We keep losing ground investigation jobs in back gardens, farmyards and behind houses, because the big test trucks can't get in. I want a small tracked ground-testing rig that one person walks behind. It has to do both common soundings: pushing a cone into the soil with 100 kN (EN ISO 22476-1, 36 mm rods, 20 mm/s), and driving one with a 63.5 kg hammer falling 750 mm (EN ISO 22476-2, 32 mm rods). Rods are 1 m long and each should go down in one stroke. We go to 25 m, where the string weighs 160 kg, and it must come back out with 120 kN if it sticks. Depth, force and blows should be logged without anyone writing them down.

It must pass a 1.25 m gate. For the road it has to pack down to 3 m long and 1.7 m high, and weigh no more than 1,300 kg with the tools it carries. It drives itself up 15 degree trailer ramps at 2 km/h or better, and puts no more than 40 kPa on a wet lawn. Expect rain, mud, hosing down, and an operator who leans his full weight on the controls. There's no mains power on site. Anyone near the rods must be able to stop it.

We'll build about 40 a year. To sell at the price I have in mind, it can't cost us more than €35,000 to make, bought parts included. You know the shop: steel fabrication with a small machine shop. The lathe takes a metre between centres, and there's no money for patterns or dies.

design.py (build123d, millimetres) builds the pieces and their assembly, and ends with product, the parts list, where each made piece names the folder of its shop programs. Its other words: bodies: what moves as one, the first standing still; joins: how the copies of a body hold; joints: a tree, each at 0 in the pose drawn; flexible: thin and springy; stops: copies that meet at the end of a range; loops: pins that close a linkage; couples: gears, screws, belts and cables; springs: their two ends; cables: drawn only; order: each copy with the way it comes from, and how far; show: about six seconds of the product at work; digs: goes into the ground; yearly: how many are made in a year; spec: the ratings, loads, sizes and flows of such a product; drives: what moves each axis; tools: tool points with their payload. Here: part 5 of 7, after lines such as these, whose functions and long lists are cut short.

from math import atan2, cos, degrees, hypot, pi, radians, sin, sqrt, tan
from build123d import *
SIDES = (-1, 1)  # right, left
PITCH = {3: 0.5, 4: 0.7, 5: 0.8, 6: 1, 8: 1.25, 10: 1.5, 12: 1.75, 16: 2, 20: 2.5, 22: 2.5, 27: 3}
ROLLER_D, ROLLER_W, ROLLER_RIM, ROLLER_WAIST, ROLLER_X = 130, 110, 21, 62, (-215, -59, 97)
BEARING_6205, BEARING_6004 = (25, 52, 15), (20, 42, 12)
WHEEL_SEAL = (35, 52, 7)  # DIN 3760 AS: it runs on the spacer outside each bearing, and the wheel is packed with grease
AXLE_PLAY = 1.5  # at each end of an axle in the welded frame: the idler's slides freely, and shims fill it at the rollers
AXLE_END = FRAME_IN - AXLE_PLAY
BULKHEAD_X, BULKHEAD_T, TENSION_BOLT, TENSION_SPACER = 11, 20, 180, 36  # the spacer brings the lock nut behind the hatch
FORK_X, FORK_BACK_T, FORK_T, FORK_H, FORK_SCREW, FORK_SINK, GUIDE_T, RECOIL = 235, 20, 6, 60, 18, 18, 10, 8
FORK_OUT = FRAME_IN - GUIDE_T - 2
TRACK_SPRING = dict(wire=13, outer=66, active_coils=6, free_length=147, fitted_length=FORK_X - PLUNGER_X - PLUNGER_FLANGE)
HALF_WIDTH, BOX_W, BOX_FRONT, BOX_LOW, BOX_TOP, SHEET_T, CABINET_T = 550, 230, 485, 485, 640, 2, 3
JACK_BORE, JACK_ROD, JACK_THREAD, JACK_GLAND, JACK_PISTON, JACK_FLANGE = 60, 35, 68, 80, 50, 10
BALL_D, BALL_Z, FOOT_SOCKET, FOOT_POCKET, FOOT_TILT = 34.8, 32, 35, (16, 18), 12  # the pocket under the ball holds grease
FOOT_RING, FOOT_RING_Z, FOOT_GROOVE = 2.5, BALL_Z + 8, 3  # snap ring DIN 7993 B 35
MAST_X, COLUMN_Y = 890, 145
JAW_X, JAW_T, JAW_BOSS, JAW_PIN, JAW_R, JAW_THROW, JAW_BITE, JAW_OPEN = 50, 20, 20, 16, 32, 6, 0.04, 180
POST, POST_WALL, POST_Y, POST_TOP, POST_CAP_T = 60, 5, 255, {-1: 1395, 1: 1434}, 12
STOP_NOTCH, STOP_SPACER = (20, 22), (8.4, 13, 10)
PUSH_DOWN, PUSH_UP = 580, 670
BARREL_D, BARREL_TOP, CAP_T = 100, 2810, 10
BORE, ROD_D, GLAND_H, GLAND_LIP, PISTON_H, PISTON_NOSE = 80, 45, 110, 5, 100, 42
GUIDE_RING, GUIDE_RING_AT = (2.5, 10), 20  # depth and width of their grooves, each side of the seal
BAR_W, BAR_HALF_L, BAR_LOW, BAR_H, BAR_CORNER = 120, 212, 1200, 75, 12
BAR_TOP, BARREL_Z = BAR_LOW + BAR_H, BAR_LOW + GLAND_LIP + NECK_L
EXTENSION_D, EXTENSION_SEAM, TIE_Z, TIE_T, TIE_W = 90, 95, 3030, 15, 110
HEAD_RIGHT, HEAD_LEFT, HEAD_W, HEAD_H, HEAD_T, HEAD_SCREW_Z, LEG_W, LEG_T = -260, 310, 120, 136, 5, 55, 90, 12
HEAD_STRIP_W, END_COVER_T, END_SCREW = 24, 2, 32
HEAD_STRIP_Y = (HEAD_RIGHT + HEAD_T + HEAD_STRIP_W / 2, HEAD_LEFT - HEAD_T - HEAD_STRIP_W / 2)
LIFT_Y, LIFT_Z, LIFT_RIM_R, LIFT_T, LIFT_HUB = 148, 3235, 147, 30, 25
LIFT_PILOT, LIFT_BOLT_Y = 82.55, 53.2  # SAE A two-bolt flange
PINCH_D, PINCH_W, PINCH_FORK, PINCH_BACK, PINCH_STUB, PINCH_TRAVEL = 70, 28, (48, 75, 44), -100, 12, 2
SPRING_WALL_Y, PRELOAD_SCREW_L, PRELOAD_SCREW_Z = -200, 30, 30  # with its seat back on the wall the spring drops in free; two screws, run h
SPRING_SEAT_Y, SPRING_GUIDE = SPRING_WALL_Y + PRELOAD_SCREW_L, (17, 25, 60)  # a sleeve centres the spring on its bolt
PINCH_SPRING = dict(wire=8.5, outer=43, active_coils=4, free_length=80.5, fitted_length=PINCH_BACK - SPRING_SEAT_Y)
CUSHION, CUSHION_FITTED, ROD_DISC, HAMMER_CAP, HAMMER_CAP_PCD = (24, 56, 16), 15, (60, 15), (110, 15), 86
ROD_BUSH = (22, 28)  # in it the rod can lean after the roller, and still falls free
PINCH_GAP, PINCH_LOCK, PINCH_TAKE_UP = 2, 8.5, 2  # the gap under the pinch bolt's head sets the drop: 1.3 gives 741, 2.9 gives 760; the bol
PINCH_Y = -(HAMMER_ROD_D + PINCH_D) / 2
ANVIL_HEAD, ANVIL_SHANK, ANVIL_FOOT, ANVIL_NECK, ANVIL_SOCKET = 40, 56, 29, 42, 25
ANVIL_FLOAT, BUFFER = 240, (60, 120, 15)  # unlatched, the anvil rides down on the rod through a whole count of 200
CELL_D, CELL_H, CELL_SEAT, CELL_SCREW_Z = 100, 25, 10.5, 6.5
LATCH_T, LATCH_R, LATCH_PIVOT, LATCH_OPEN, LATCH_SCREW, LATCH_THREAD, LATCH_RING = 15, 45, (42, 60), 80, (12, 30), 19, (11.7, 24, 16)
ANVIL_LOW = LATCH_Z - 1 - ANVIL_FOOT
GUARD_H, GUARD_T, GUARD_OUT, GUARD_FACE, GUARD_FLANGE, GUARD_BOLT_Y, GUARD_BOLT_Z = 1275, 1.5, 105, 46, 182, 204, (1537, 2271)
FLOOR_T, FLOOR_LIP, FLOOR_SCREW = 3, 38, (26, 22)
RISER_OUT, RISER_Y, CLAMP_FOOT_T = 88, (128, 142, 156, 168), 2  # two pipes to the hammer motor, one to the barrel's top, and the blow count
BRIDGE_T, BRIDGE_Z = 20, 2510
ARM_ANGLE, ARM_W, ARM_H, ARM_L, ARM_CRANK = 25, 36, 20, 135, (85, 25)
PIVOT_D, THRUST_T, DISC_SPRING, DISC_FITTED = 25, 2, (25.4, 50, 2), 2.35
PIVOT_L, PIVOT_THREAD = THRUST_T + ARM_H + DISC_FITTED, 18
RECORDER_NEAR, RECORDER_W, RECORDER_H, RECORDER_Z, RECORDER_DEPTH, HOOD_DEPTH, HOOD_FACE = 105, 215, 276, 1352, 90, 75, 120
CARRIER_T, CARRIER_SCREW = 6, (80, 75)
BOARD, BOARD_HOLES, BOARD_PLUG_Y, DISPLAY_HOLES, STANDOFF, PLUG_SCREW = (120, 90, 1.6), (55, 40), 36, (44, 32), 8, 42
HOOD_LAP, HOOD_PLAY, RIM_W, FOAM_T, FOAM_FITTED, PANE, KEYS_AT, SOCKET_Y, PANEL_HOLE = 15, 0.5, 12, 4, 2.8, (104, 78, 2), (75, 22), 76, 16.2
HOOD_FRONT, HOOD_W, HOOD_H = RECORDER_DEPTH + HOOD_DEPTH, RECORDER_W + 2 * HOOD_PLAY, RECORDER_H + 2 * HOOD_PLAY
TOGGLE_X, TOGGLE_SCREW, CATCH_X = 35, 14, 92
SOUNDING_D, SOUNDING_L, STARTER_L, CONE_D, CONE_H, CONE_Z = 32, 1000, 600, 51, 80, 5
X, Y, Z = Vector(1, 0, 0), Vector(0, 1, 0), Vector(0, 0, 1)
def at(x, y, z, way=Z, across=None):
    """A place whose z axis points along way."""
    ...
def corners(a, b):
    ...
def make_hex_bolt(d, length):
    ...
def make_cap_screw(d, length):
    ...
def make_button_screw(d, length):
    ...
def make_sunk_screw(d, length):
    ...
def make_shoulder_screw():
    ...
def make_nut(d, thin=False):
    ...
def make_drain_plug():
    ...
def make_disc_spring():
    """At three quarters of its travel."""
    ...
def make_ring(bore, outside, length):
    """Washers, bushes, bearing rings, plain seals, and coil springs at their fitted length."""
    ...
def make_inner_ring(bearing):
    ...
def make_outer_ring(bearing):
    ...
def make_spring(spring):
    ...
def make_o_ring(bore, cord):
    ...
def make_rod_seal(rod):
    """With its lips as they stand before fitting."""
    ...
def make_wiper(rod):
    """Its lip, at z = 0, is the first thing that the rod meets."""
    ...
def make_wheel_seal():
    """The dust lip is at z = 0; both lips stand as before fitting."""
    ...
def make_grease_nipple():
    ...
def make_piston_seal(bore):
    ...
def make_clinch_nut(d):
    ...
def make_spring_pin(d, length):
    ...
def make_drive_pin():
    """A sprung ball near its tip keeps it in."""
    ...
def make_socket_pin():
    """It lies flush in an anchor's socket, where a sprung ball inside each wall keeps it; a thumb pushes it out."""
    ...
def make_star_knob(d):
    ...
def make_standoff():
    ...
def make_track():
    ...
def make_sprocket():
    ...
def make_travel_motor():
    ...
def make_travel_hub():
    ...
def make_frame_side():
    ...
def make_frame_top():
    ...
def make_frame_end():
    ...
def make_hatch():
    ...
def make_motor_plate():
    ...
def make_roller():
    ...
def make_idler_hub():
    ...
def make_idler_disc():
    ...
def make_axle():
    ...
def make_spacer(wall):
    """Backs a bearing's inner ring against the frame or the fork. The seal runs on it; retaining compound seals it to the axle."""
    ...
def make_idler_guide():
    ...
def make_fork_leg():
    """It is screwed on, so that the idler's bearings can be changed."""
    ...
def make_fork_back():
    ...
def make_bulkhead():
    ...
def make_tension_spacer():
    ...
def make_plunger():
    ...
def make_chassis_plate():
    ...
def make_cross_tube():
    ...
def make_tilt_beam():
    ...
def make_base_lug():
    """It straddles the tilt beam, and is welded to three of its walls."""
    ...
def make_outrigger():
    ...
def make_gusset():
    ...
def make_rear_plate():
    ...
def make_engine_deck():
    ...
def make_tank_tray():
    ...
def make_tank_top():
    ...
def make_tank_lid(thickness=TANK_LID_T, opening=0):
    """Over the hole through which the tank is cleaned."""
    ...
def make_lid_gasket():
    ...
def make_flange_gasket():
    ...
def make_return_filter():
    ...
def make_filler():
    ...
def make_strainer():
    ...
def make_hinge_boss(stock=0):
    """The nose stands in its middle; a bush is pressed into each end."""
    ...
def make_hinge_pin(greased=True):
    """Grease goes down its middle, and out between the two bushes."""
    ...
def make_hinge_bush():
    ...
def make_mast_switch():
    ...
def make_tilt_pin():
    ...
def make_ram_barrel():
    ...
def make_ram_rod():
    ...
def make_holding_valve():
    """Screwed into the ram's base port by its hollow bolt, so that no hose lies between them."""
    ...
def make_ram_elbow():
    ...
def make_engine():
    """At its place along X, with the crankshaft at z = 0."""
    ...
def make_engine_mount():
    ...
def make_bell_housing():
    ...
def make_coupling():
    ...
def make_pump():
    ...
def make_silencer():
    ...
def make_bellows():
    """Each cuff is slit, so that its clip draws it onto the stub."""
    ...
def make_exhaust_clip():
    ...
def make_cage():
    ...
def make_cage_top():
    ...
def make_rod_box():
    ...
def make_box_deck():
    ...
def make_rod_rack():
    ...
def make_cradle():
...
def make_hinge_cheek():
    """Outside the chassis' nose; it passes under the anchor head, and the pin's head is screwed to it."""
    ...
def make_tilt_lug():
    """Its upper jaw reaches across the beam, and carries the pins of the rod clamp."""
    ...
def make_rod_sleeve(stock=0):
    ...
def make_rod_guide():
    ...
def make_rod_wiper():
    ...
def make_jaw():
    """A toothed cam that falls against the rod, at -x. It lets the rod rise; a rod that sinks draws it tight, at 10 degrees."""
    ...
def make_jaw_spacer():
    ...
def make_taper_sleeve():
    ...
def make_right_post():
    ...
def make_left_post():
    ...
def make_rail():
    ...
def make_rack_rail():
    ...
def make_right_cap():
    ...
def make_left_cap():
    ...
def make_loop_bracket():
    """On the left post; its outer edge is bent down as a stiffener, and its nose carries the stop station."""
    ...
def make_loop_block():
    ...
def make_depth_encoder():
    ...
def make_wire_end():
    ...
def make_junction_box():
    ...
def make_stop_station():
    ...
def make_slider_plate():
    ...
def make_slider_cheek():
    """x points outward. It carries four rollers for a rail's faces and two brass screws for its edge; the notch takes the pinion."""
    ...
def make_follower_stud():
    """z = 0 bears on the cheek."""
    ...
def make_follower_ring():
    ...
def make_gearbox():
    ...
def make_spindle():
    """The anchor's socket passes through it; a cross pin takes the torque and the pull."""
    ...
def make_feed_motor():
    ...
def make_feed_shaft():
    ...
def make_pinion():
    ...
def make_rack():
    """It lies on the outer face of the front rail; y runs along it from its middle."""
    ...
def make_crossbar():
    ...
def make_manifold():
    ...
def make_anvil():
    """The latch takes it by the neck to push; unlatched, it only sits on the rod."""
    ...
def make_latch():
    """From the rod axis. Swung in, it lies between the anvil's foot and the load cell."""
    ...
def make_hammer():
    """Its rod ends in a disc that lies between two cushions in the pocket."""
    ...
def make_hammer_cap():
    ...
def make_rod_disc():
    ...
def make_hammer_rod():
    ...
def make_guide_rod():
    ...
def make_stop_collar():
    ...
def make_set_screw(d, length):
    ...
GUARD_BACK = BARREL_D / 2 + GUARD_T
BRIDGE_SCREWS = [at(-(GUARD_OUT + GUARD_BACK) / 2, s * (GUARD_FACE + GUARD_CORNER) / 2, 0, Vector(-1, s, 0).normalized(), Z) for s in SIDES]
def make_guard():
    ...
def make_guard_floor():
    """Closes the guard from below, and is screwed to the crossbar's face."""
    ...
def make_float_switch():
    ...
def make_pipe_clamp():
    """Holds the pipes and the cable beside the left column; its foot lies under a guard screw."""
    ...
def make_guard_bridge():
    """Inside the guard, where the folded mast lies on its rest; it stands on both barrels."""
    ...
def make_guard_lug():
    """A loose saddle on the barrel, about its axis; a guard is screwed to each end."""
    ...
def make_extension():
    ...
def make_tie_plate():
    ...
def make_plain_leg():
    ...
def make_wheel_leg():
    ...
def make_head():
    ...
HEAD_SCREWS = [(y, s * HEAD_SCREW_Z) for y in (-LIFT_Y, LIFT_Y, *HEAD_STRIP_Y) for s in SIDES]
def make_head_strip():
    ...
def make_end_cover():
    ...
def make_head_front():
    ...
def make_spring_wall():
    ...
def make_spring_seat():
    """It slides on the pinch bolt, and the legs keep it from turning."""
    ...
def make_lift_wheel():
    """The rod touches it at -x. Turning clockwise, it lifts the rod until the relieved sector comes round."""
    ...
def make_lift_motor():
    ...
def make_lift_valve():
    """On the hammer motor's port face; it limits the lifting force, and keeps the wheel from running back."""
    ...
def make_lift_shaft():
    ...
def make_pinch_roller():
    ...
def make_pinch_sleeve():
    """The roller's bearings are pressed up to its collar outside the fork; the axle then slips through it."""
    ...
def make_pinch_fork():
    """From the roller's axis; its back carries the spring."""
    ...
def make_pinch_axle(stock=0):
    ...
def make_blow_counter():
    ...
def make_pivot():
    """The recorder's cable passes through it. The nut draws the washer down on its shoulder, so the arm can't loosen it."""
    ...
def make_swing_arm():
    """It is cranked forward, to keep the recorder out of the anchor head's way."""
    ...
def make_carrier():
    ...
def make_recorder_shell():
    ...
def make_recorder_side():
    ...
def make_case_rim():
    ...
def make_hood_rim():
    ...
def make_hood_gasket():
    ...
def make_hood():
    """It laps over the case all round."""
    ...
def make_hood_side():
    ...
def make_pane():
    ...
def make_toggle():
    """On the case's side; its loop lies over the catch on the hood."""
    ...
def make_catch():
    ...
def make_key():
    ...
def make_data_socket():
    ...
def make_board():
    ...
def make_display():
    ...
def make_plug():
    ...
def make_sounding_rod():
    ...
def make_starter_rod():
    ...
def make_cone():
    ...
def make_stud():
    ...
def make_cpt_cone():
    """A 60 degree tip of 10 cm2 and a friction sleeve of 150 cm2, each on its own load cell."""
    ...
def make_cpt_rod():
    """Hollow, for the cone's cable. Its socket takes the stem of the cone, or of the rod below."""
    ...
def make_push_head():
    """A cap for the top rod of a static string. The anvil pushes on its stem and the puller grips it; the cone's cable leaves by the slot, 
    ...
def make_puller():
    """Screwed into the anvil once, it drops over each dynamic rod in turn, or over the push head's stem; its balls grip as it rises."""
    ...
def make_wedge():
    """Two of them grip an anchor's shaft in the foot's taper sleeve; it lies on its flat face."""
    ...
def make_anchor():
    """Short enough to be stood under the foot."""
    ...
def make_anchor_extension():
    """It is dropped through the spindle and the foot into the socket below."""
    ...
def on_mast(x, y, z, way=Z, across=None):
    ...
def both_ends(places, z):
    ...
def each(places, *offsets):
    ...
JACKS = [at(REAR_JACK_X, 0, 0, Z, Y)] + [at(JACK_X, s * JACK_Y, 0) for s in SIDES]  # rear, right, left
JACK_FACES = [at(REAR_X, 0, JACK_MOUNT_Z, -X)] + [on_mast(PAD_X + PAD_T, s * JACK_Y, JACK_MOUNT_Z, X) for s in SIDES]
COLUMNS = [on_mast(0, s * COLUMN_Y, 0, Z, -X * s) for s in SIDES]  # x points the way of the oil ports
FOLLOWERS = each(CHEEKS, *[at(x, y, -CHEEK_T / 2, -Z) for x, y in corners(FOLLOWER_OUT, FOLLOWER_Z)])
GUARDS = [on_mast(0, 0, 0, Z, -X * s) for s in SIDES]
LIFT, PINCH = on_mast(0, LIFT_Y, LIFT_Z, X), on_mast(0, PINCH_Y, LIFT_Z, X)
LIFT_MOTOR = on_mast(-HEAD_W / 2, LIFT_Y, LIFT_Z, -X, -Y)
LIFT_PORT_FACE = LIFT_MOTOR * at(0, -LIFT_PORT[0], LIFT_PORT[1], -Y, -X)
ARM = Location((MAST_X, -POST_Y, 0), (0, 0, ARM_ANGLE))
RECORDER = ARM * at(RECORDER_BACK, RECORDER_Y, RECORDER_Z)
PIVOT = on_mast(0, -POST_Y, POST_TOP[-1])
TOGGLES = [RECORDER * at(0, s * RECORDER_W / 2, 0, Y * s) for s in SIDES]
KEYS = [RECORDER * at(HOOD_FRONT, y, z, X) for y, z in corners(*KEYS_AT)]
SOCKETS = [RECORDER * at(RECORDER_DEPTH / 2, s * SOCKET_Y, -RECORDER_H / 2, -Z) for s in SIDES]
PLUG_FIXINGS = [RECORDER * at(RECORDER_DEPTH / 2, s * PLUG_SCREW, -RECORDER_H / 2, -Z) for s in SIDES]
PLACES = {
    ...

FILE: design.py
    "Floor screw": each(GUARDS, *[at(-BAR_W / 2 - FLOOR_T, s * FLOOR_SCREW[0], BAR_TOP - FLOOR_SCREW[1], -X) for s in SIDES]),
    "Guard bridge": each(GUARDS, at(0, 0, BRIDGE_Z)),
    "Bridge screw": each(each(GUARDS, at(0, 0, BRIDGE_Z)), *BRIDGE_SCREWS),
    "Guard lug": [on_mast(0, s * COLUMN_Y, z, Z, X * s) for s in SIDES for z in GUARD_BOLT_Z],
    "Guard screw": [on_mast(k * (GUARD_BACK + (CLAMP_FOOT_T if k < s else 0)), s * GUARD_BOLT_Y, z, X * k) for k in SIDES for s in SIDES for z in GUARD_BOLT_Z],
    "Pipe clamp": [on_mast(0, 0, z) for z in GUARD_BOLT_Z],
    # head
    "Column extension": each(COLUMNS, at(0, 0, BARREL_TOP + CAP_T)),
    "Tie plate": [on_mast(0, 0, TIE_Z)],
    "Tie bolt": each(COLUMNS, at(0, 0, TIE_Z + TIE_T)),
    "Rod bush": [on_mast(0, 0, TIE_Z)],
    "Plain leg": [on_mast(s * (TIE_W - LEG_T) / 2, -LIFT_Y, LIFT_Z, X) for s in SIDES],
    "Wheel leg": [on_mast(s * (TIE_W - LEG_T) / 2, LIFT_Y, LIFT_Z, X) for s in SIDES],
    "Head": [on_mast(0, 0, LIFT_Z)],
    "Spring wall": [on_mast(0, SPRING_WALL_Y, LIFT_Z, -Y)],
    "Head strip": [on_mast((TIE_W - LEG_T) / 2, y, LIFT_Z, X) for y in HEAD_STRIP_Y],
    "End cover": [on_mast(0, HEAD_RIGHT, LIFT_Z, -Y)],
    "End screw": [on_mast(s * END_SCREW, HEAD_RIGHT - END_COVER_T, LIFT_Z, -Y) for s in SIDES],
    "Head front": [on_mast(HEAD_W / 2 - HEAD_T, 0, LIFT_Z)],
    "Head screw": [on_mast(HEAD_W / 2, y, LIFT_Z + z, X) for y, z in HEAD_SCREWS],
    "Lift wheel": [LIFT],
    "Lift shaft": [LIFT],
    "Lift washer": [LIFT * at(0, 0, LIFT_T / 2)],
    "Lift wheel bolt": [LIFT * at(0, 0, LIFT_T / 2 + 3)],
    "Lift motor": [LIFT_MOTOR],
    "Lift motor screw": [LIFT_MOTOR * at(s * LIFT_BOLT_Y, 0, 14) for s in SIDES],
    "Lift valve": [LIFT_PORT_FACE],
    "Pinch roller": [PINCH],
    "Pinch axle": [PINCH],
    "Pinch sleeve": [PINCH],
    "Pinch bearing inner": both_ends([PINCH], PINCH_W / 2 - BEARING_6004[2]),
    "Pinch bearing outer": both_ends([PINCH], PINCH_W / 2 - BEARING_6004[2]),
    "Pinch fork": [on_mast(0, PINCH_Y, LIFT_Z)],
    "Pinch spring": [on_mast(0, SPRING_SEAT_Y, LIFT_Z, Y)],
    "Spring guide": [on_mast(0, SPRING_SEAT_Y, LIFT_Z, Y)],
    "Spring seat": [on_mast(0, SPRING_SEAT_Y, LIFT_Z, -Y)],
    "Preload screw": [on_mast(0, SPRING_WALL_Y - LEG_T, LIFT_Z + s * PRELOAD_SCREW_Z, -Y) for s in SIDES],
    "Pinch bolt": [on_mast(0, SPRING_WALL_Y - LEG_T - PINCH_GAP, LIFT_Z, -Y)],
    "Pinch lock screw": [on_mast(0, PINCH_BACK + PINCH_LOCK, LIFT_Z + 20)],
    "Blow counter": [on_mast(LIFT_T / 2 - 2, HEAD_LEFT, LIFT_Z, Y)],
    # recorder
    "Swing arm": [ARM * at(0, 0, POST_TOP[-1] + THRUST_T)],
    "Arm pivot": [PIVOT],
    "Thrust washer": [PIVOT],
    "Arm spring": [PIVOT * at(0, 0, THRUST_T + ARM_H)],
    "Arm washer": [PIVOT * at(0, 0, PIVOT_L)],
    "Arm nut": [PIVOT * at(0, 0, PIVOT_L + 3)],
    "Carrier": [RECORDER],
    "Recorder shell": [RECORDER],
    "Recorder side": [RECORDER * at(0, s * (RECORDER_W - CABINET_T) / 2, 0) for s in SIDES],
    "Case rim": [RECORDER * at(RECORDER_DEPTH - SHEET_T, 0, 0, X)],
    "Carrier screw": [RECORDER * at(SHEET_T, y, z, X) for y, z in corners(*CARRIER_SCREW)],
    "Board standoff": [RECORDER * at(0, y, z, X) for y, z in corners(*BOARD_HOLES)],
    "Recorder board": [RECORDER * at(SHEET_T + STANDOFF, 0, 0, X)],
    "Board screw": [RECORDER * at(SHEET_T + STANDOFF + BOARD[2], y, z, X) for y, z in corners(*BOARD_HOLES)],
    "Hood": [RECORDER],
    "Hood side": [RECORDER * at(0, s * (HOOD_W + SHEET_T) / 2, 0) for s in SIDES],
    "Hood rim": [RECORDER * at(RECORDER_DEPTH + FOAM_FITTED, 0, 0, X)],
    "Hood gasket": [RECORDER * at(RECORDER_DEPTH + FOAM_FITTED, 0, 0, -X)],
    "Pane": [RECORDER * at(HOOD_FRONT, 0, 0, X)],
    "Toggle latch": TOGGLES,
    "Toggle screw": each(TOGGLES, *[at(TOGGLE_X, s * TOGGLE_SCREW, 2) for s in SIDES]),
    "Toggle catch": each(TOGGLES, at(0, 0, HOOD_PLAY + SHEET_T)),
    "Recorder key": KEYS,
    "Cone socket": SOCKETS[:1],
    "USB socket": SOCKETS[1:],
    "Recorder nut": each(KEYS + SOCKETS, at(0, 0, -SHEET_T, -Z)),
    "Display standoff": [RECORDER * at(HOOD_FRONT, y, z, -X) for y, z in corners(*DISPLAY_HOLES)],
    "Display": [RECORDER * at(HOOD_FRONT - SHEET_T - STANDOFF, 0, 0, X)],
    "Display screw": [RECORDER * at(HOOD_FRONT - SHEET_T - STANDOFF - 1.6, y, z, -X) for y, z in corners(*DISPLAY_HOLES)],
    "Recorder plug": [RECORDER * at(RECORDER_DEPTH / 2, 0, -RECORDER_H / 2)],
    "Plug screw": each(PLUG_FIXINGS, at(0, 0, 4)),
    "Plug nut": each(PLUG_FIXINGS, at(0, 0, -SHEET_T, -Z)),
}


def placed(name, piece):
    return [place * piece for place in PLACES[name]]


if __name__ == "__main__":
    assembly = Compound(children=[
        *placed("Chassis plate", make_chassis_plate()),  # Chassis plate
        *placed("Cross tube", make_cross_tube()),  # Cross tube
        *placed("Tilt beam", make_tilt_beam()),  # Tilt beam
        *placed("Base lug", make_base_lug()),  # Base lug
        *placed("Outrigger", make_outrigger()),  # Outrigger
        *placed("Gusset", make_gusset()),  # Gusset
        *placed("Rear plate", make_rear_plate()),  # Rear plate
        *placed("Engine deck", make_engine_deck()),  # Engine deck
        *placed("Tank tray", make_tank_tray()),  # Tank tray
        *placed("Tank top", make_tank_top()),  # Tank top
        *placed("Hinge boss", make_hinge_boss()),  # Hinge boss
        *placed("Return filter", make_return_filter()),  # Return filter
        *placed("Filler cap", make_filler()),  # Filler cap
        *placed("Suction strainer", make_strainer()),  # Suction strainer
        *placed("Tank screw", make_cap_screw(6, 16)),  # Tank screw
        *placed("Flange gasket", make_flange_gasket()),  # Flange gasket
        *placed("Tank lid", make_tank_lid()),  # Tank lid
        *placed("Lid gasket", make_lid_gasket()),  # Lid gasket
        *placed("Tank lid screw", make_cap_screw(6, 16)),  # Tank lid screw
        *placed("Drain boss", make_jack_port()),  # Drain boss
        *placed("Drain seal", make_ring(14.2, 20, 1.5)),  # Drain seal
        *placed("Drain plug", make_drain_plug()),  # Drain plug
        *placed("Frame side", make_frame_side()),  # Frame side
        *placed("Frame top", make_frame_top()),  # Frame top
        *placed("Frame end", make_frame_end()),  # Frame end
        *placed("Motor plate", make_motor_plate()),  # Motor plate
        *placed("Bulkhead", make_bulkhead()),  # Bulkhead
        *placed("Idler guide", make_idler_guide()),  # Idler guide
        *placed("Hatch", make_hatch()),  # Hatch
        *placed("Hatch screw", make_hex_bolt(6, 8)),  # Hatch screw
        *placed("Tension bolt", make_hex_bolt(20, TENSION_BOLT)),  # Tension bolt
        *placed("Tension nut", make_nut(20)),  # Tension nut
        *placed("Tension spacer", make_tension_spacer()),  # Tension spacer
        *placed("Plunger", make_plunger()),  # Plunger
        *placed("Track spring", make_spring(TRACK_SPRING)),  # Track spring
        *placed("Fork back", make_fork_back()),  # Fork back
        *placed("Fork leg", make_fork_leg()),  # Fork leg
        *placed("Fork screw", make_sunk_screw(8, 20)),  # Fork screw
        *placed("Idler hub", make_idler_hub()),  # Idler hub
        *placed("Idler disc", make_idler_disc()),  # Idler disc
        *placed("Roller", make_roller()),  # Roller
        *placed("Axle", make_axle()),  # Axle
        *placed("Axle bolt", make_hex_bolt(12, 25)),  # Axle bolt
        *placed("Axle shim", make_ring(13, WHEEL_SEAL[0], AXLE_PLAY)),  # Axle shim
        *placed("Idler stop screw", make_hex_bolt(8, 12)),  # Idler stop screw
        *placed("Wheel bearing inner", make_inner_ring(BEARING_6205)),  # Wheel bearing inner
        *placed("Wheel bearing outer", make_outer_ring(BEARING_6205)),  # Wheel bearing outer
        *placed("Wheel seal", make_wheel_seal()),  # Wheel seal
        *placed("Roller spacer", make_spacer(AXLE_END)),  # Roller spacer
        *placed("Idler spacer", make_spacer(FORK_OUT - FORK_T)),  # Idler spacer
        *placed("Travel motor", make_travel_motor()),  # Travel motor
        *placed("Travel hub", make_travel_hub()),  # Travel hub
        *placed("Travel motor bolt", make_hex_bolt(10, 30)),  # Travel motor bolt
        *placed("Sprocket", make_sprocket()),  # Sprocket
        *placed("Sprocket screw", make_cap_screw(10, 35)),  # Sprocket screw
        *placed("Track", make_track()),  # Track
        *placed("Engine", make_engine()),  # Engine
        *placed("Engine mount", make_engine_mount()),  # Engine mount
        *placed("Mount bolt", make_hex_bolt(8, 16)),  # Mount bolt
        *placed("Coupling", make_coupling()),  # Coupling
        *placed("Bell housing", make_bell_housing()),  # Bell housing
        *placed("Bell screw", make_cap_screw(8, 25)),  # Bell screw
        *placed("Pump", make_pump()),  # Pump
        *placed("Pump screw", make_cap_screw(8, 25)),  # Pump screw
        *placed("Silencer", make_silencer()),  # Silencer
        *placed("Silencer bolt", make_hex_bolt(8, 25)),  # Silencer bolt
        *placed("Exhaust bellows", make_bellows()),  # Exhaust bellows
        *placed("Exhaust clip", make_exhaust_clip()),  # Exhaust clip
        *placed("Exhaust cage", make_cage()),  # Exhaust cage
        *placed("Cage top", make_cage_top()),  # Cage top
        *placed("Cage screw", make_button_screw(6, 12)),  # Cage screw
        *placed("Rod box", make_rod_box()),  # Rod box
        *placed("Box deck", make_box_deck()),  # Box deck
        *placed("End frame", make_end_frame()),  # End frame
        *placed("Rear lid", make_rear_lid()),  # Rear lid
        *placed("Rear knob", make_star_knob(6)),  # Rear knob
        *placed("Front lid", make_front_lid()),  # Front lid
        *placed("Lid nut", make_clinch_nut(6)),  # Lid nut
        *placed("Front knob", make_star_knob(6)),  # Front knob
        *placed("Lid grip", make_lid_grip()),  # Lid grip
        *placed("Grip screw", make_button_screw(4, 6)),  # Grip screw
        *placed("Rod rack", make_rod_rack()),  # Rod rack
        *placed("Rod rack screw", make_button_screw(8, 16)),  # Rod rack screw
        *placed("Housing bolt", make_cap_screw(8, 20)),  # Housing bolt
        *placed("Sounding rod", make_sounding_rod()),  # Sounding rod
        *placed("Rod stud", make_stud()),  # Rod stud
        *placed("CPT rod", make_cpt_rod()),  # CPT rod
        *placed("CPT cone", make_cpt_cone()),  # CPT cone
        *placed("Push head", make_push_head()),  # Push head
        *placed("Rod puller", make_puller()),  # Rod puller
        *placed("Anchor extension", make_anchor_extension()),  # Anchor extension
        *placed("Anchor cradle", make_cradle()),  # Anchor cradle
        *placed("Anchor", make_anchor()),  # Anchor
        *placed("Socket pin", make_socket_pin()),  # Socket pin
        *placed("Anchor wedge", make_wedge()),  # Anchor wedge
        *placed("Right cabinet", make_right_cabinet()),  # Right cabinet
        *placed("Left cabinet", make_left_cabinet()),  # Left cabinet
        *placed("Right cover", make_right_cover()),  # Right cover
        *placed("Left cover", make_left_cover()),  # Left cover
        *placed("Cover screw", make_button_screw(6, 10)),  # Cover screw
        *placed("Lip screw", make_button_screw(6, 10)),  # Lip screw
        *placed("Cover nut", make_clinch_nut(6)),  # Cover nut
        *placed("Lip nut", make_clinch_nut(6)),  # Lip nut
        *placed("Deck nut", make_clinch_nut(6)),  # Deck nut
        *placed("Wedge side", make_wedge_side()),  # Wedge side
        *placed("Wedge front", make_wedge_front()),  # Wedge front
        *placed("Lid strap", make_lid_strap()),  # Lid strap
        *placed("Tread plate", make_tread_plate()),  # Tread plate
        *placed("Tread knob", make_star_knob(6)),  # Tread knob
        *placed("Desk top", make_desk_top()),  # Desk top
        *placed("Desk cheek", make_desk_cheek()),  # Desk cheek
        *placed("Rear valve", make_rear_valve()),  # Rear valve
        *placed("Rear valve bolt", make_cap_screw(8, 20)),  # Rear valve bolt
        *placed("Drive lever", make_lever()),  # Drive lever
        *placed("Oil cooler", make_cooler()),  # Oil cooler
        *placed("Battery", make_battery()),  # Battery
        *placed("Battery tray", make_battery_tray()),  # Battery tray
        *placed("Battery strap", make_battery_strap()),  # Battery strap
        *placed("Battery screw", make_button_screw(6, 16)),  # Battery screw
        *placed("Fuse box", make_fuse_box()),  # Fuse box
        *placed("Cabinet screw", make_button_screw(6, 12)),  # Cabinet screw
        *placed("Key switch", make_key_switch()),  # Key switch
        *placed("Stop button", make_stop_button()),  # Stop button
        *placed("Switch nut", make_panel_nut(22)),  # Switch nut
        *placed("Lamp", make_lamp()),  # Lamp
        *placed("Throttle knob", make_throttle()),  # Throttle knob
        *placed("Lamp nut", make_panel_nut(12)),  # Lamp nut
        *placed("Grommet", make_grommet()),  # Grommet
        *placed("Extinguisher", make_extinguisher()),  # Extinguisher
        *placed("Extinguisher screw", make_button_screw(6, 12)),  # Extinguisher screw
        *placed("Extinguisher tags", make_tags()),  # Extinguisher tags
        *placed("Slope gauge", make_slope_gauge()),  # Slope gauge
        *placed("Slope gauge screw", make_button_screw(4, 6)),  # Slope gauge screw
        *placed("Slope warning", make_slope_warning()),  # Slope warning
        *placed("Rest bar", make_rest_bar()),  # Rest bar
        *placed("Rest bar screw", make_cap_screw(8, 16)),  # Rest bar screw
        *placed("Rest socket", make_rest_socket()),  # Rest socket
        *placed("Rest post", make_rest_post()),  # Rest post
        *placed("Rest boss", make_rest_boss()),  # Rest boss
        *placed("Rest knob", make_star_knob(8)),  # Rest knob
        *placed("Rest plate", make_rest_plate()),  # Rest plate
        *placed("Rest pad", make_rest_pad()),  # Rest pad
        *placed("Jack barrel", make_jack_barrel()),  # Jack barrel
        *placed("Jack cap", make_jack_cap()),  # Jack cap
        *placed("Jack port", make_jack_port()),  # Jack port
        *placed("Jack mount", make_jack_mount()),  # Jack mount
        *placed("Jack bolt", make_cap_screw(12, 25)),  # Jack bolt
        *placed("Jack gland", make_jack_gland()),  # Jack gland
        *placed("Jack rod seal", make_rod_seal(JACK_ROD)),  # Jack rod seal

        *placed("Jack wiper", make_wiper(JACK_ROD)),  # Jack wiper
        *placed("Jack O-ring", make_o_ring(JACK_BORE - 4, 4)),  # Jack O-ring
        *placed("Jack piston", make_jack_piston()),  # Jack piston
        *placed("Jack piston seal", make_piston_seal(JACK_BORE)),  # Jack piston seal
        *placed("Jack piston O-ring", make_o_ring(JACK_ROD, 3)),  # Jack piston O-ring
        *placed("Jack piston screw", make_cap_screw(16, 60)),  # Jack piston screw
        *placed("Jack rod", make_jack_rod()),  # Jack rod
        *placed("Jack foot", make_jack_foot()),  # Jack foot
        *placed("Foot ring", make_o_ring(FOOT_SOCKET - FOOT_RING, FOOT_RING)),  # Foot ring
        *placed("Check valve", make_check_valve()),  # Check valve
        *placed("Pipe fitting", make_pipe_fitting()),  # Pipe fitting
        *placed("Jack pipe", make_jack_pipe()),  # Jack pipe
        *placed("Jack clip", make_jack_clip()),  # Jack clip
        *placed("Hinge pin", make_hinge_pin()),  # Hinge pin
        *placed("Hinge screw", make_cap_screw(8, 16)),  # Hinge screw
        *placed("Grease nipple", make_grease_nipple()),  # Grease nipple
        *placed("Hinge bush", make_hinge_bush()),  # Hinge bush
        *placed("Mast switch", make_mast_switch()),  # Mast switch
        *placed("Tilt barrel", make_ram_barrel()),  # Tilt barrel
        *placed("Tilt rod", make_ram_rod()),  # Tilt rod
        *placed("Holding valve", make_holding_valve()),  # Holding valve
        *placed("Ram elbow", make_ram_elbow()),  # Ram elbow
        *placed("Tilt pin", make_tilt_pin()),  # Tilt pin
        *placed("Tilt washer", make_ring(13.5, 44, 4)),  # Tilt washer
        *placed("Tilt bolt", make_hex_bolt(12, 20)),  # Tilt bolt
        *placed("Beam bottom", make_beam_bottom()),  # Beam bottom
        *placed("Beam top", make_beam_top()),  # Beam top
        *placed("Front web", make_front_web()),  # Front web
        *placed("Rear web", make_rear_web()),  # Rear web
        *placed("End plate", make_end_plate()),  # End plate
        *placed("Hinge arm", make_hinge_arm()),  # Hinge arm
        *placed("Hinge cheek", make_hinge_cheek()),  # Hinge cheek
        *placed("Tilt lug", make_tilt_lug()),  # Tilt lug
        *placed("Jack pad", make_jack_pad()),  # Jack pad
        *placed("Jack rib", make_jack_rib()),  # Jack rib
        *placed("Rod sleeve", make_rod_sleeve()),  # Rod sleeve
        *placed("Taper sleeve", make_taper_sleeve()),  # Taper sleeve
        *placed("Rod guide", make_rod_guide()),  # Rod guide
        *placed("Rod wiper", make_rod_wiper()),  # Rod wiper
        *placed("Clamp jaw", make_jaw()),  # Clamp jaw
        *placed("Jaw spacer", make_jaw_spacer()),  # Jaw spacer
        *placed("Jaw pin", make_spring_pin(JAW_PIN, 70)),  # Jaw pin
        *placed("Right post", make_right_post()),  # Right post
        *placed("Left post", make_left_post()),  # Left post
        *placed("Rail", make_rail()),  # Rail
        *placed("Rack rail", make_rack_rail()),  # Rack rail
        *placed("Cable gland", make_cable_gland()),  # Cable gland
        *placed("Cable bush", make_cable_bush()),  # Cable bush
        *placed("Right cap", make_right_cap()),  # Right cap
        *placed("Left cap", make_left_cap()),  # Left cap
        *placed("Rack", make_rack()),  # Rack
        *placed("Rack screw", make_cap_screw(6, 25)),  # Rack screw
        *placed("Stop screw", make_cap_screw(8, 16)),  # Stop screw
        *placed("Stop spacer", make_ring(*STOP_SPACER)),  # Stop spacer
        *placed("Loop bracket", make_loop_bracket()),  # Loop bracket
        *placed("Bracket bolt", make_hex_bolt(8, 16)),  # Bracket bolt
        *placed("Loop block", make_loop_block()),  # Loop block
        *placed("Loop block screw", make_button_screw(8, 16)),  # Loop block screw
        *placed("Front valve", make_front_valve()),  # Front valve
        *placed("Front valve bolt", make_cap_screw(8, 20)),  # Front valve bolt
        *placed("Work lever", make_lever()),  # Work lever
        *placed("Lever guard", make_lever_guard()),  # Lever guard
        *placed("Lever guard screw", make_button_screw(8, 16)),  # Lever guard screw
        *placed("Pressure gauge", make_gauge()),  # Pressure gauge
        *placed("Stop station", make_stop_station()),  # Stop station
        *placed("Station screw", make_button_screw(6, 10)),  # Station screw
        *placed("Junction box", make_junction_box()),  # Junction box
        *placed("Depth encoder", make_depth_encoder()),  # Depth encoder
        *placed("Sensor screw", make_button_screw(6, 12)),  # Sensor screw
        *placed("Cone", make_cone()),  # Cone
        *placed("Starter rod", make_starter_rod()),  # Starter rod
        *placed("Slider plate", make_slider_plate()),  # Slider plate
        *placed("Slider cheek", make_slider_cheek()),  # Slider cheek
        *placed("Follower stud", make_follower_stud()),  # Follower stud
        *placed("Follower ring", make_follower_ring()),  # Follower ring
        *placed("Follower nut", make_nut(12, thin=True)),  # Follower nut
        *placed("Edge screw", make_set_screw(10, 20)),  # Edge screw
        *placed("Edge nut", make_nut(10, thin=True)),  # Edge nut
        *placed("Anchor drive", make_gearbox()),  # Anchor drive
        *placed("Anchor spindle", make_spindle()),  # Anchor spindle
        *placed("Drive pin", make_drive_pin()),  # Drive pin
        *placed("Gearbox screw", make_cap_screw(10, 150)),  # Gearbox screw
        *placed("Feed motor", make_feed_motor()),  # Feed motor
        *placed("Feed shaft", make_feed_shaft()),  # Feed shaft
        *placed("Feed screw", make_cap_screw(8, 20)),  # Feed screw
        *placed("Pinion", make_pinion()),  # Pinion
        *placed("Piston rod", make_piston_rod()),  # Piston rod
        *placed("Rod screw", make_cap_screw(20, 80)),  # Rod screw
        *placed("Piston", make_piston()),  # Piston
        *placed("Piston seal", make_piston_seal(BORE)),  # Piston seal
        *placed("Guide ring", make_ring(BORE - 2 * GUIDE_RING[0], BORE - 0.08, 9.7)),  # Guide ring
        *placed("Piston O-ring", make_o_ring(ROD_D, 3)),  # Piston O-ring
        *placed("Piston screw", make_cap_screw(20, 120)),  # Piston screw
        *placed("Crossbar", make_crossbar()),  # Crossbar
        *placed("Barrel neck", make_barrel_neck()),  # Barrel neck
        *placed("Barrel", make_barrel()),  # Barrel
        *placed("Barrel cap", make_barrel_cap()),  # Barrel cap
        *placed("Gland", make_gland()),  # Gland
        *placed("Rod seal", make_rod_seal(ROD_D)),  # Rod seal
        *placed("Wiper", make_wiper(ROD_D)),  # Wiper
        *placed("Gland O-ring", make_o_ring(BORE - 4, 4)),  # Gland O-ring
        *placed("Retainer", make_retainer()),  # Retainer
        *placed("Retainer bolt", make_hex_bolt(12, 35)),  # Retainer bolt
        *placed("Port elbow", make_port_elbow()),  # Port elbow
        *placed("Manifold", make_manifold()),  # Manifold
        *placed("Manifold screw", make_cap_screw(8, 60)),  # Manifold screw
        *placed("Load cell", make_ring(ANVIL_SHANK + 2, CELL_D, CELL_H)),  # Load cell
        *placed("Cell screw", make_set_screw(6, 8)),  # Cell screw
        *placed("Anvil", make_anvil()),  # Anvil
        *placed("Wire end", make_wire_end()),  # Wire end
        *placed("Float switch", make_float_switch()),  # Float switch
        *placed("Anvil buffer", make_ring(*BUFFER)),  # Anvil buffer
        *placed("Push latch", make_latch()),  # Push latch
        *placed("Latch screw", make_shoulder_screw()),  # Latch screw
        *placed("Latch ring", make_ring(*LATCH_RING)),  # Latch ring
        *placed("Hammer", make_hammer()),  # Hammer
        *placed("Hammer rod", make_hammer_rod()),  # Hammer rod
        *placed("Rod disc", make_rod_disc()),  # Rod disc
        *placed("Disc screw", make_cap_screw(12, 40)),  # Disc screw
        *placed("Rod cushion", make_ring(*CUSHION)),  # Rod cushion
        *placed("Hammer cap", make_hammer_cap()),  # Hammer cap
        *placed("Cap screw", make_cap_screw(10, 35)),  # Cap screw
        *placed("Guide rod", make_guide_rod()),  # Guide rod
        *placed("Guide screw", make_cap_screw(10, 30)),  # Guide screw
        *placed("Stop collar", make_stop_collar()),  # Stop collar
        *placed("Collar screw", make_set_screw(6, 8)),  # Collar screw
        *placed("Guard", make_guard()),  # Guard
        *placed("Guard floor", make_guard_floor()),  # Guard floor
        *placed("Floor screw", make_cap_screw(8, 16)),  # Floor screw
        *placed("Guard bridge", make_guard_bridge()),  # Guard bridge
        *placed("Bridge screw", make_button_screw(6, 10)),  # Bridge screw
        *placed("Guard lug", make_guard_lug()),  # Guard lug
        *placed("Guard screw", make_hex_bolt(8, 16)),  # Guard screw
        *placed("Pipe clamp", make_pipe_clamp()),  # Pipe clamp
        *placed("Column extension", make_extension()),  # Column extension
        *placed("Tie plate", make_tie_plate()),  # Tie plate
        *placed("Tie bolt", make_hex_bolt(16, 240)),  # Tie bolt
        *placed("Rod bush", make_ring(ROD_BUSH[0], ROD_BUSH[1] + 0.04, TIE_T)),  # Rod bush
        *placed("Plain leg", make_plain_leg()),  # Plain leg
        *placed("Wheel leg", make_wheel_leg()),  # Wheel leg
        *placed("Head", make_head()),  # Head
        *placed("Spring wall", make_spring_wall()),  # Spring wall
        *placed("Head strip", make_head_strip()),  # Head strip
        *placed("End cover", make_end_cover()),  # End cover
        *placed("End screw", make_button_screw(6, 8)),  # End screw
        *placed("Head front", make_head_front()),  # Head front
        *placed("Head screw", make_button_screw(8, 16)),  # Head screw
        *placed("Lift wheel", make_lift_wheel()),  # Lift wheel
        *placed("Lift shaft", make_lift_shaft()),  # Lift shaft
        *placed("Lift washer", make_ring(9, 36, 3)),  # Lift washer
        *placed("Lift wheel bolt", make_hex_bolt(8, 20)),  # Lift wheel bolt
        *placed("Lift motor", make_lift_motor()),  # Lift motor
        *placed("Lift motor screw", make_cap_screw(12, 30)),  # Lift motor screw
        *placed("Lift valve", make_lift_valve()),  # Lift valve
        *placed("Pinch roller", make_pinch_roller()),  # Pinch roller
        *placed("Pinch axle", make_pinch_axle()),  # Pinch axle
        *placed("Pinch sleeve", make_pinch_sleeve()),  # Pinch sleeve
        *placed("Pinch bearing inner", make_inner_ring(BEARING_6004)),  # Pinch bearing inner
        *placed("Pinch bearing outer", make_outer_ring(BEARING_6004)),  # Pinch bearing outer
        *placed("Pinch fork", make_pinch_fork()),  # Pinch fork
        *placed("Pinch spring", make_spring(PINCH_SPRING)),  # Pinch spring
        *placed("Spring guide", make_ring(*SPRING_GUIDE)),  # Spring guide
        *placed("Spring seat", make_spring_seat()),  # Spring seat
        *placed("Preload screw", make_hex_bolt(10, PRELOAD_SCREW_L)),  # Preload screw
        *placed("Pinch bolt", make_hex_bolt(16, 130)),  # Pinch bolt
        *placed("Pinch lock screw", make_set_screw(6, 12)),  # Pinch lock screw
        *placed("Blow counter", make_blow_counter()),  # Blow counter
        *placed("Swing arm", make_swing_arm()),  # Swing arm
        *placed("Arm pivot", make_pivot()),  # Arm pivot
        *placed("Thrust washer", make_ring(PIVOT_D + 0.2, 50, THRUST_T)),  # Thrust washer
        *placed("Arm spring", make_disc_spring()),  # Arm spring
        *placed("Arm washer", make_ring(21, 37, 3)),  # Arm washer
        *placed("Arm nut", make_nut(20, thin=True)),  # Arm nut
        *placed("Carrier", make_carrier()),  # Carrier
        *placed("Recorder shell", make_recorder_shell()),  # Recorder shell
        *placed("Recorder side", make_recorder_side()),  # Recorder side
        *placed("Case rim", make_case_rim()),  # Case rim
        *placed("Carrier screw", make_button_screw(6, 8)),  # Carrier screw
        *placed("Board standoff", make_standoff()),  # Board standoff
        *placed("Recorder board", make_board()),  # Recorder board
        *placed("Board screw", make_button_screw(3, 6)),  # Board screw
        *placed("Hood", make_hood()),  # Hood
        *placed("Hood side", make_hood_side()),  # Hood side
        *placed("Hood rim", make_hood_rim()),  # Hood rim
        *placed("Hood gasket", make_hood_gasket()),  # Hood gasket
        *placed("Pane", make_pane()),  # Pane
        *placed("Toggle latch", make_toggle()),  # Toggle latch
        *placed("Toggle screw", make_button_screw(4, 6)),  # Toggle screw
        *placed("Toggle catch", make_catch()),  # Toggle catch
        *placed("Recorder key", make_key()),  # Recorder key
        *placed("Cone socket", make_data_socket()),  # Cone socket
        *placed("USB socket", make_data_socket()),  # USB socket
        *placed("Recorder nut", make_panel_nut(16)),  # Recorder nut
        *placed("Display standoff", make_standoff()),  # Display standoff
        *placed("Display", make_display()),  # Display
        *placed("Display screw", make_button_screw(3, 6)),  # Display screw
        *placed("Recorder plug", make_plug()),  # Recorder plug
        *placed("Plug screw", make_cap_screw(4, 10)),  # Plug screw
        *placed("Plug nut", make_clinch_nut(4)),  # Plug nut
    ])


# ---------------------------------------------------------------- the product

RED, GREY, BLACK, ZINC = "#9c1b1e paint", "#c4c8cd paint", "#26282b paint", "zinc steel"
S235, S355, DC01, C45, ALLOY, SHAFT, STAINLESS, IRON = "mild steel S235", "structural steel S355", "steel DC01", "steel C45", "alloy steel 42CrMo4", "hardened shaft steel", "stainless steel 304", "ductile iron"
WHEEL_MOTOR = "orbital hydraulic wheel motor 315 cm3 with taper roller bearings and spring brake"
TILT_RAM = "hydraulic cylinder 80/50 x 300, eye ends for 35 mm pins, 250 bar"
ANCHOR_DRIVE = "orbital hydraulic motor 200 cm3 with bevel gearbox 4:1, hollow output on taper roller bearings for 75 kN of pull"
FOLLOWER = "cam follower KRV 32, sealed, stud M12 x 1.5"
FEED_MOTOR = "orbital hydraulic motor 50 cm3, keyed shaft 16"
FIRE_BOTTLE = "powder fire extinguisher 1 kg in its vehicle bracket, with inspection tags"
LIFTER = "orbital hydraulic motor 160 cm3, SAE A flange, keyed shaft 25"


def made(folder, material, finish, **more):
    return {"folder": folder, "material": material, "finish": finish, **more}


def unit(name, material, finish, grams, *threads):
    return {"bought": name, "material": material, "finish": finish, "grams": grams, **({"threads": list(threads)} if threads else {})}


def thread(male, d, start, end, pitch=None):
    return {"male": male, "d": d, "pitch": pitch or PITCH[d], "from": start, "to": end}


def every(*names):
    return [f"{name}-{k + 1}" for name in names for k in range(len(PLACES[name]))]


def share(k, count, *names):
    """Of each piece, the copies that belong to unit k of count like units."""
    return [copy for name in names for copy in every(name)[k * len(PLACES[name]) // count:(k + 1) * len(PLACES[name]) // count]]


def place_of(copy):
    name, _, number = copy.rpartition("-")
    return PLACES[name][int(number) - 1]


def joined(kind, first, *others):
    """Each copy of the first piece with its share of the others' copies, or the other way round."""
    a, pairs = every(first), []
    for b in map(every, others):
        count = max(len(a), len(b))
        pairs += [[a[k * len(a) // count], b[k * len(b) // count], kind] for k in range(count)]
    return pairs


def put(copies, way=None, travel=0):
    copies = every(copies) if isinstance(copies, str) else copies
    return [{"put": copies, **({"from": Vector(way), "travel": travel} if way else {})}]


def singly(copies, way, travel):
    return [step for copy in copies for step in put([copy], way, travel)]


def axially(copies, travel):
    """Each copy comes along its own z axis, or against it with a negative travel; parallel ones go in together."""
    ways = {}
    for copy in every(copies) if isinstance(copies, str) else copies:
        way = place_of(copy).z_axis.direction * (1 if travel > 0 else -1)
        ways.setdefault(tuple(round(v, 4) + 0.0 for v in way), []).append(copy)
    return [step for way, alike in ways.items() for step in put(alike, way, abs(travel))]


def stretched(copies):
    return [{"put": copies, "in_place": "opened"}]


def aside(name, steps, way, travel):
    return [{"group": name, "steps": steps}, *put(["@" + name], way, travel)]


def joint(name, kind, on, moves, point, axis, **more):
    return {"name": name, "type": kind, "on": on, "moves": moves, "at": point, "axis": axis, **more}


def sides(name, value):
    return {f"{side} {name}": value for side in SIDE_NAMES}


PUSH_STOWED, KNOB_OUT = -470, 4.4 * 360
ON_ROD = CONE_Z + CONE_H + STARTER_L - ANVIL_LOW - ANVIL_SOCKET  # the anvil's socket comes down on the rod
SET = 40  # of one blow in soft ground
AFLOAT = PUSH_DOWN + ON_ROD - SET
SIDE_NAMES, JACK_NAMES = ("right", "left"), ("rear jack", "right jack", "left jack")
WHEEL_NAMES = [f"{side} roller {k + 1}" for side in SIDE_NAMES for k in range(len(ROLLER_X))] + [f"{side} idler" for side in SIDE_NAMES]
JACK_FIXED = ("Jack barrel", "Jack cap", "Jack port", "Jack mount", "Jack bolt", "Jack gland", "Jack rod seal", "Jack wiper", "Jack O-ring", "Check valve", "Pipe fitting", "Jack pipe", "Jack clip")
JAW_NAMES, FOLLOWER_NAMES = ("rear jaw", "front jaw"), [f"{side} guide roller {k + 1}" for side in SIDE_NAMES for k in range(8)]
JAWS_OPEN = {name: JAW_OPEN for name in JAW_NAMES}
JACK_MOVING = ("Jack rod", "Jack piston", "Jack piston seal", "Jack piston O-ring", "Jack piston screw")


def wheel_steps(k, first):
    """A roller or idler with its axle, two bearings, their seals and their spacers."""
    steps = first + axially(share(k, 8, "Axle"), 160)
    for end in (2 * k, 2 * k + 1):
        steps += put(share(end, 16, "Wheel bearing inner", "Wheel bearing outer"), place_of(f"Wheel bearing inner-{end + 1}").z_axis.direction, 45)
    return steps + axially(share(k, 8, "Wheel seal"), -35) + axially(share(k, 6, "Roller spacer") if k < 6 else share(k - 6, 2, "Idler spacer"), 30)


def track_steps(k):
    side, out, own = SIDE_NAMES[k], Y * SIDES[k], lambda *names: share(k, 2, *names)
    steps = [{"group": f"{side} tension bolt", "steps": put(own("Tension bolt")) + put(own("Tension nut"), X, 145) + put(own("Tension spacer"), X, 125)}, {"put": [f"@{side} tension bolt"], "path": [[-100, 0, 0], [0, 0, -120]]}]
    steps += put(own("Plunger"), X, 400) + put(own("Track spring"), X, 380)
    idler = wheel_steps(6 + k, put(own("Idler hub")) + put(own("Idler disc"), out, 80)) + axially(own("Fork leg"), 30) + put(own("Fork back"), -X, 30) + axially(own("Fork screw"), 25)
    steps += aside(f"{side} idler", idler, X, 260) + axially(own("Idler stop screw"), 20)
    for r in range(3 * k, 3 * k + 3):
        steps += aside(WHEEL_NAMES[r], wheel_steps(r, put(share(r, 6, "Roller"))), -Z, 100) + put(share(r, 6, "Axle shim"), -Z, 60) + axially(share(r, 6, "Axle bolt"), 30)
    steps += put(own("Travel motor", "Travel hub"), out, 150) + singly(own("Travel motor bolt"), -out, 40) + put(own("Sprocket"), out, 90) + axially(own("Sprocket screw"), 40)
    steps += [{"put": own("Track"), "in_place": "wound"}]  # it is endless, and is levered over the wheels with the idler slackened
    return steps + put(own("Hatch"), out, 20) + axially(own("Hatch screw"), 15)


def housing_steps(k):
    side, own = SIDE_NAMES[k], lambda *names: share(k, 2, *names)
    shell = put(own("Rod box")) + put(own("End frame"), Z, 160) + aside(f"{side} deck", put(own("Box deck")) + axially(every("Deck nut")[4 * k:4 * k + 4], 10), Z, 20)
    shell += aside(f"{side} cabinet", put(f"{side.title()} cabinet") + axially(own("Cover nut", "Lip nut"), 10), Z, 20)
    shell += put(own("Anchor cradle"), Z, 20) + put(own("Wedge side"), Z, 20) + put(own("Wedge front"), X, 20) + put(own("Lid strap"), Z, 30)
    rods = [step for n in (0, 1) for step in aside(f"rod {n + 1}", put(share(n, 2, "Sounding rod")) + put(share(n, 2, "Rod stud"), -X, 40), -X, 1150)]
    rods += aside("static string", put("CPT rod") + put("CPT cone", -X, 40), -X, 1360)
    extensions = [step for n in range(6) for step in aside(f"extension {n + 1}", put(share(n, 6, "Anchor extension")) + axially(share(n + 2, 8, "Socket pin"), 50), -X, 930)]
    steps = aside(f"{side} housing", shell, Z, 150) + put(own("Rod rack"), X, 1000) + axially(own("Housing bolt", "Rod rack screw"), 60) + (extensions if k else rods)
    steps += put(own("Rear lid"), -X, 20) + axially(own("Rear knob"), 20) + aside(f"{side} front lid", put(own("Front lid")) + axially(own("Lid nut", "Lid grip"), 10) + axially(own("Grip screw"), 25), X, 50) + axially(own("Front knob"), 20)
    steps += put(own("Anchor wedge") + every("Push head" if k else "Rod puller"), Z, 320) + aside(f"{side} anchor", put(own("Anchor")) + axially([f"Socket pin-{k + 1}"], 50), Z, 320)
    return steps + axially(own("Tread plate"), 20) + axially(own("Tread knob"), 15) + axially(own("Grommet"), -20)


def jack_steps(k):
    name, own = JACK_NAMES[k], lambda *names: share(k, 3, *names)
    out = JACK_FACES[k].z_axis.direction
    steps = put(own("Jack barrel")) + put(own("Jack mount"), -out, 20) + axially(own("Jack port"), 20) + put(own("Jack cap"), Z, 80)
    steps += aside(f"{name} ram", put(own("Jack piston")) + stretched(own("Jack piston seal", "Jack piston O-ring")) + put(own("Jack rod"), -Z, 30) + axially(own("Jack piston screw"), 70), -Z, 300)
    steps += aside(f"{name} gland", put(own("Jack gland")) + stretched(own("Jack rod seal", "Jack wiper", "Jack O-ring")), -Z, 420)
    steps += put(own("Jack foot"), -Z, 50) + stretched(own("Foot ring")) + axially(own("Pipe fitting"), 20)
    return aside(name, steps, out, 120) + axially(own("Jack bolt"), 30) + put(own("Check valve"), JACKS[k].x_axis.direction, 20) + put(own("Jack pipe"), Z, 40) + stretched(own("Jack clip"))


def anchor_steps(k):
    side, out, own = SIDE_NAMES[k], Y * SIDES[k], lambda *names: share(k, 2, *names)
    head = put(own("Slider plate")) + put(own("Slider cheek"), -out, 20)
    for n in range(8 * k, 8 * k + 8):
        head += put(share(n, 16, "Follower stud", "Follower ring"), FOLLOWERS[n].z_axis.direction, 30)
    head += [step for name in ("Follower nut", "Edge screw", "Edge nut") for step in axially(own(name), 25)]
    head += put(own("Anchor drive", "Anchor spindle"), out, 20) + axially(own("Gearbox screw"), 175)
    steps = aside(f"{side} anchor head", head, Z, 990) + put(own("Pinion"), X, 70) + put(own("Feed motor", "Feed shaft"), out, 60) + axially(own("Feed screw"), 25)
    return steps + axially(own("Stop spacer"), 15) + axially(own("Stop screw"), 20) + axially(own("Drive pin"), 80)


def tilt_pin_steps(k):
    return put(share(k, 2, "Tilt pin"), Y, 75) + put(share(k, 2, "Tilt washer"), -Y, 10) + put(share(k, 2, "Tilt bolt"), -Y, 25)


def push_steps(k):
    side, own = SIDE_NAMES[k], lambda *names: share(k, 2, *names)
    steps = aside(f"{side} ram", put(own("Piston")) + stretched(own("Piston seal", "Piston O-ring", "Guide ring")) + put(own("Piston rod"), -Z, 30) + axially(own("Piston screw"), 130), -Z, 900)
    steps += aside(f"{side} gland", put(own("Gland")) + stretched(own("Rod seal", "Wiper", "Gland O-ring")), -Z, 790)
    return steps + put(own("Retainer"), -Z, 680) + axially(own("Retainer bolt"), 40)


def guard_steps(k, out):
    own = lambda *names: share(k, 2, *names)
    return aside(f"guard {k + 1}", put(own("Guard")) + put(own("Guard floor"), -Z, 10) + put(own("Guard bridge"), -out, 60) + axially(own("Bridge screw"), 15), out, 100) + axially(own("Floor screw"), 20)


CHASSIS_STEPS = [
    *put("Cross tube"), *put("Chassis plate", Z, 50), *aside("tank tray", put("Tank tray") + axially("Drain boss", 15), Z, 300), *put("Tank top", Z, 120), *put("Tilt beam", Z, 100), *put("Base lug", Z, 100), *put("Rear plate", -X, 20), *put("Engine deck", Z, 20),
    *put("Outrigger", Z, 20), *put("Gusset", -Z, 30), *axially("Hinge boss", 30),
    *[step for k, s in enumerate(SIDES) for step in aside(f"{SIDE_NAMES[k]} track frame", put(share(k, 2, "Frame side")) + put(share(k, 2, "Frame top"), Z, 20) + put(share(k, 2, "Frame end"), -X, 10) + put(share(k, 2, "Bulkhead"), -Z, 150) + put(share(k, 2, "Idler guide"), X, 140) + put(share(k, 2, "Motor plate"), -Y * s, 20), Y * s, 40)],
]
BODY_STEPS = [
    *put(every("Flange gasket", "Lid gasket"), Z, 20), *put(every("Return filter", "Filler cap", "Suction strainer"), Z, 180), *put("Tank lid", Z, 10), *axially(every("Tank screw", "Tank lid screw"), 20), *axially("Drain seal", 10), *axially("Drain plug", 20),
    *axially("Hinge bush", 25), *axially("Mast switch", 30),
    *housing_steps(0), *housing_steps(1),
    {"put": every("Rear valve"), "path": [[125, 0, 0], [0, 0, 300]]}, *aside("desk", put("Desk top") + put("Desk cheek", -Z, 20), -X, 135), *axially("Rear valve bolt", 25), *axially("Drive lever", 20),
    *put(every("Oil cooler", "Battery tray", "Fuse box"), Z, 320), *put("Battery", Z, 320), *put("Battery strap", Z, 320), *axially(every("Cabinet screw", "Battery screw"), 20),
    *aside("rest bar", put("Rest bar") + put("Rest socket", -X, 20) + axially("Rest boss", 10), Z, 80), *axially("Rest bar screw", 20),
    *axially("Slope warning", 20), *axially(every("Key switch", "Lamp", "Throttle knob"), 50), *axially(["Switch nut-1"] + every("Lamp nut"), 50),
    *aside("right cover", put("Right cover") + put(every("Extinguisher", "Extinguisher tags"), Z, 20) + axially("Extinguisher screw", 15), Z, 320),
    *aside("left cover", put("Left cover") + axially(["Stop button-1"], 55) + axially(["Switch nut-2"], 55) + put("Slope gauge", Z, 20) + axially("Slope gauge screw", 15), Z, 320), *axially("Cover screw", 15), *axially("Lip screw", 15),
    *aside("power unit", put("Engine") + put("Coupling", X, 40) + put("Bell housing", X, 90) + axially("Bell screw", 30) + put("Pump", X, 50) + axially("Pump screw", 30) + put("Engine mount", -Z, 20), Z, 560), *axially("Mount bolt", 20),
    *aside("bellows", put("Exhaust bellows") + [step for k, s in enumerate(SIDES) for step in put(share(k, 2, "Exhaust clip"), X * s, 20)], -X, 140),
    *put("Silencer", -X, 30), {"put": every("Silencer bolt"), "path": [X * 30, -Y * 70, -Z * 400]}, *aside("cage", put("Exhaust cage") + put("Cage top", Z, 20), -X, 120), *axially("Cage screw", 15),
    *aside("rest post", put("Rest post") + put("Rest plate", Z, 20) + put("Rest pad", Z, 20), Z, 170), *axially("Rest knob", 20),
]
FOOT_STEPS = [
    *put("Beam bottom"), *put(every("Front web", "Rear web"), Z, 20), *put("Jack rib", X, 20), *put("Beam top", Z, 20), *put(every("Rod sleeve", "Rod guide", "Taper sleeve"), Z, 110), *put(every("Hinge arm", "Hinge cheek", "Tilt lug"), -X, 160), *put("Jack pad", X, 20),
    *put(["End plate-1"], -Y, 20), *put(["End plate-2"], Y, 20), *put(every("Right post", "Left post"), Z, 20), *put("Rail", -X, 20), *put("Rack rail", X, 20), *aside("right cap", put("Right cap") + put("Arm pivot", Z, 20), Z, 20), *put("Left cap", Z, 20),
    *axially("Cable bush", 15), *put("Rod wiper", -Z, 20), *axially("Rack", 20), *axially("Rack screw", 35), *aside("starter", put("Starter rod") + put("Cone", -Z, 40), -Z, 300),
    *put("Clamp jaw", Z, 60), *put("Jaw spacer", Z, 50), *put("Jaw pin", Y, 72),
    *put(every("Junction box", "Depth encoder"), Z, 20), *singly(every("Sensor screw"), Z, 15), *anchor_steps(0), *anchor_steps(1),
    *put("Front valve", X, 20), *axially("Front valve bolt", 25), *axially("Work lever", 20),
    *aside("lever guard", put("Lever guard") + axially(["Stop button-2"], 55) + axially(["Switch nut-3"], 55), Z, 60), *axially("Lever guard screw", 20), *axially("Pressure gauge", 20),
]
HAMMER_STEPS = [
    *put("Hammer"), *put(["Rod cushion-1"], Z, 50), *aside("hammer rod", put("Hammer rod") + put("Rod disc", -Z, 10) + axially("Disc screw", 45), Z, 50),
    *put(["Rod cushion-2"], Z, 1700), *put("Hammer cap", Z, 1700), *axially("Cap screw", 40),
]
PINCH_STEPS = [
    *put("Pinch roller"), *put(share(0, 2, "Pinch bearing inner", "Pinch bearing outer"), -X, 20), *put("Pinch sleeve", X, 35), *put(share(1, 2, "Pinch bearing inner", "Pinch bearing outer"), X, 20),
    *put("Pinch fork", -Y, 70), *put("Pinch axle", X, 100),
]
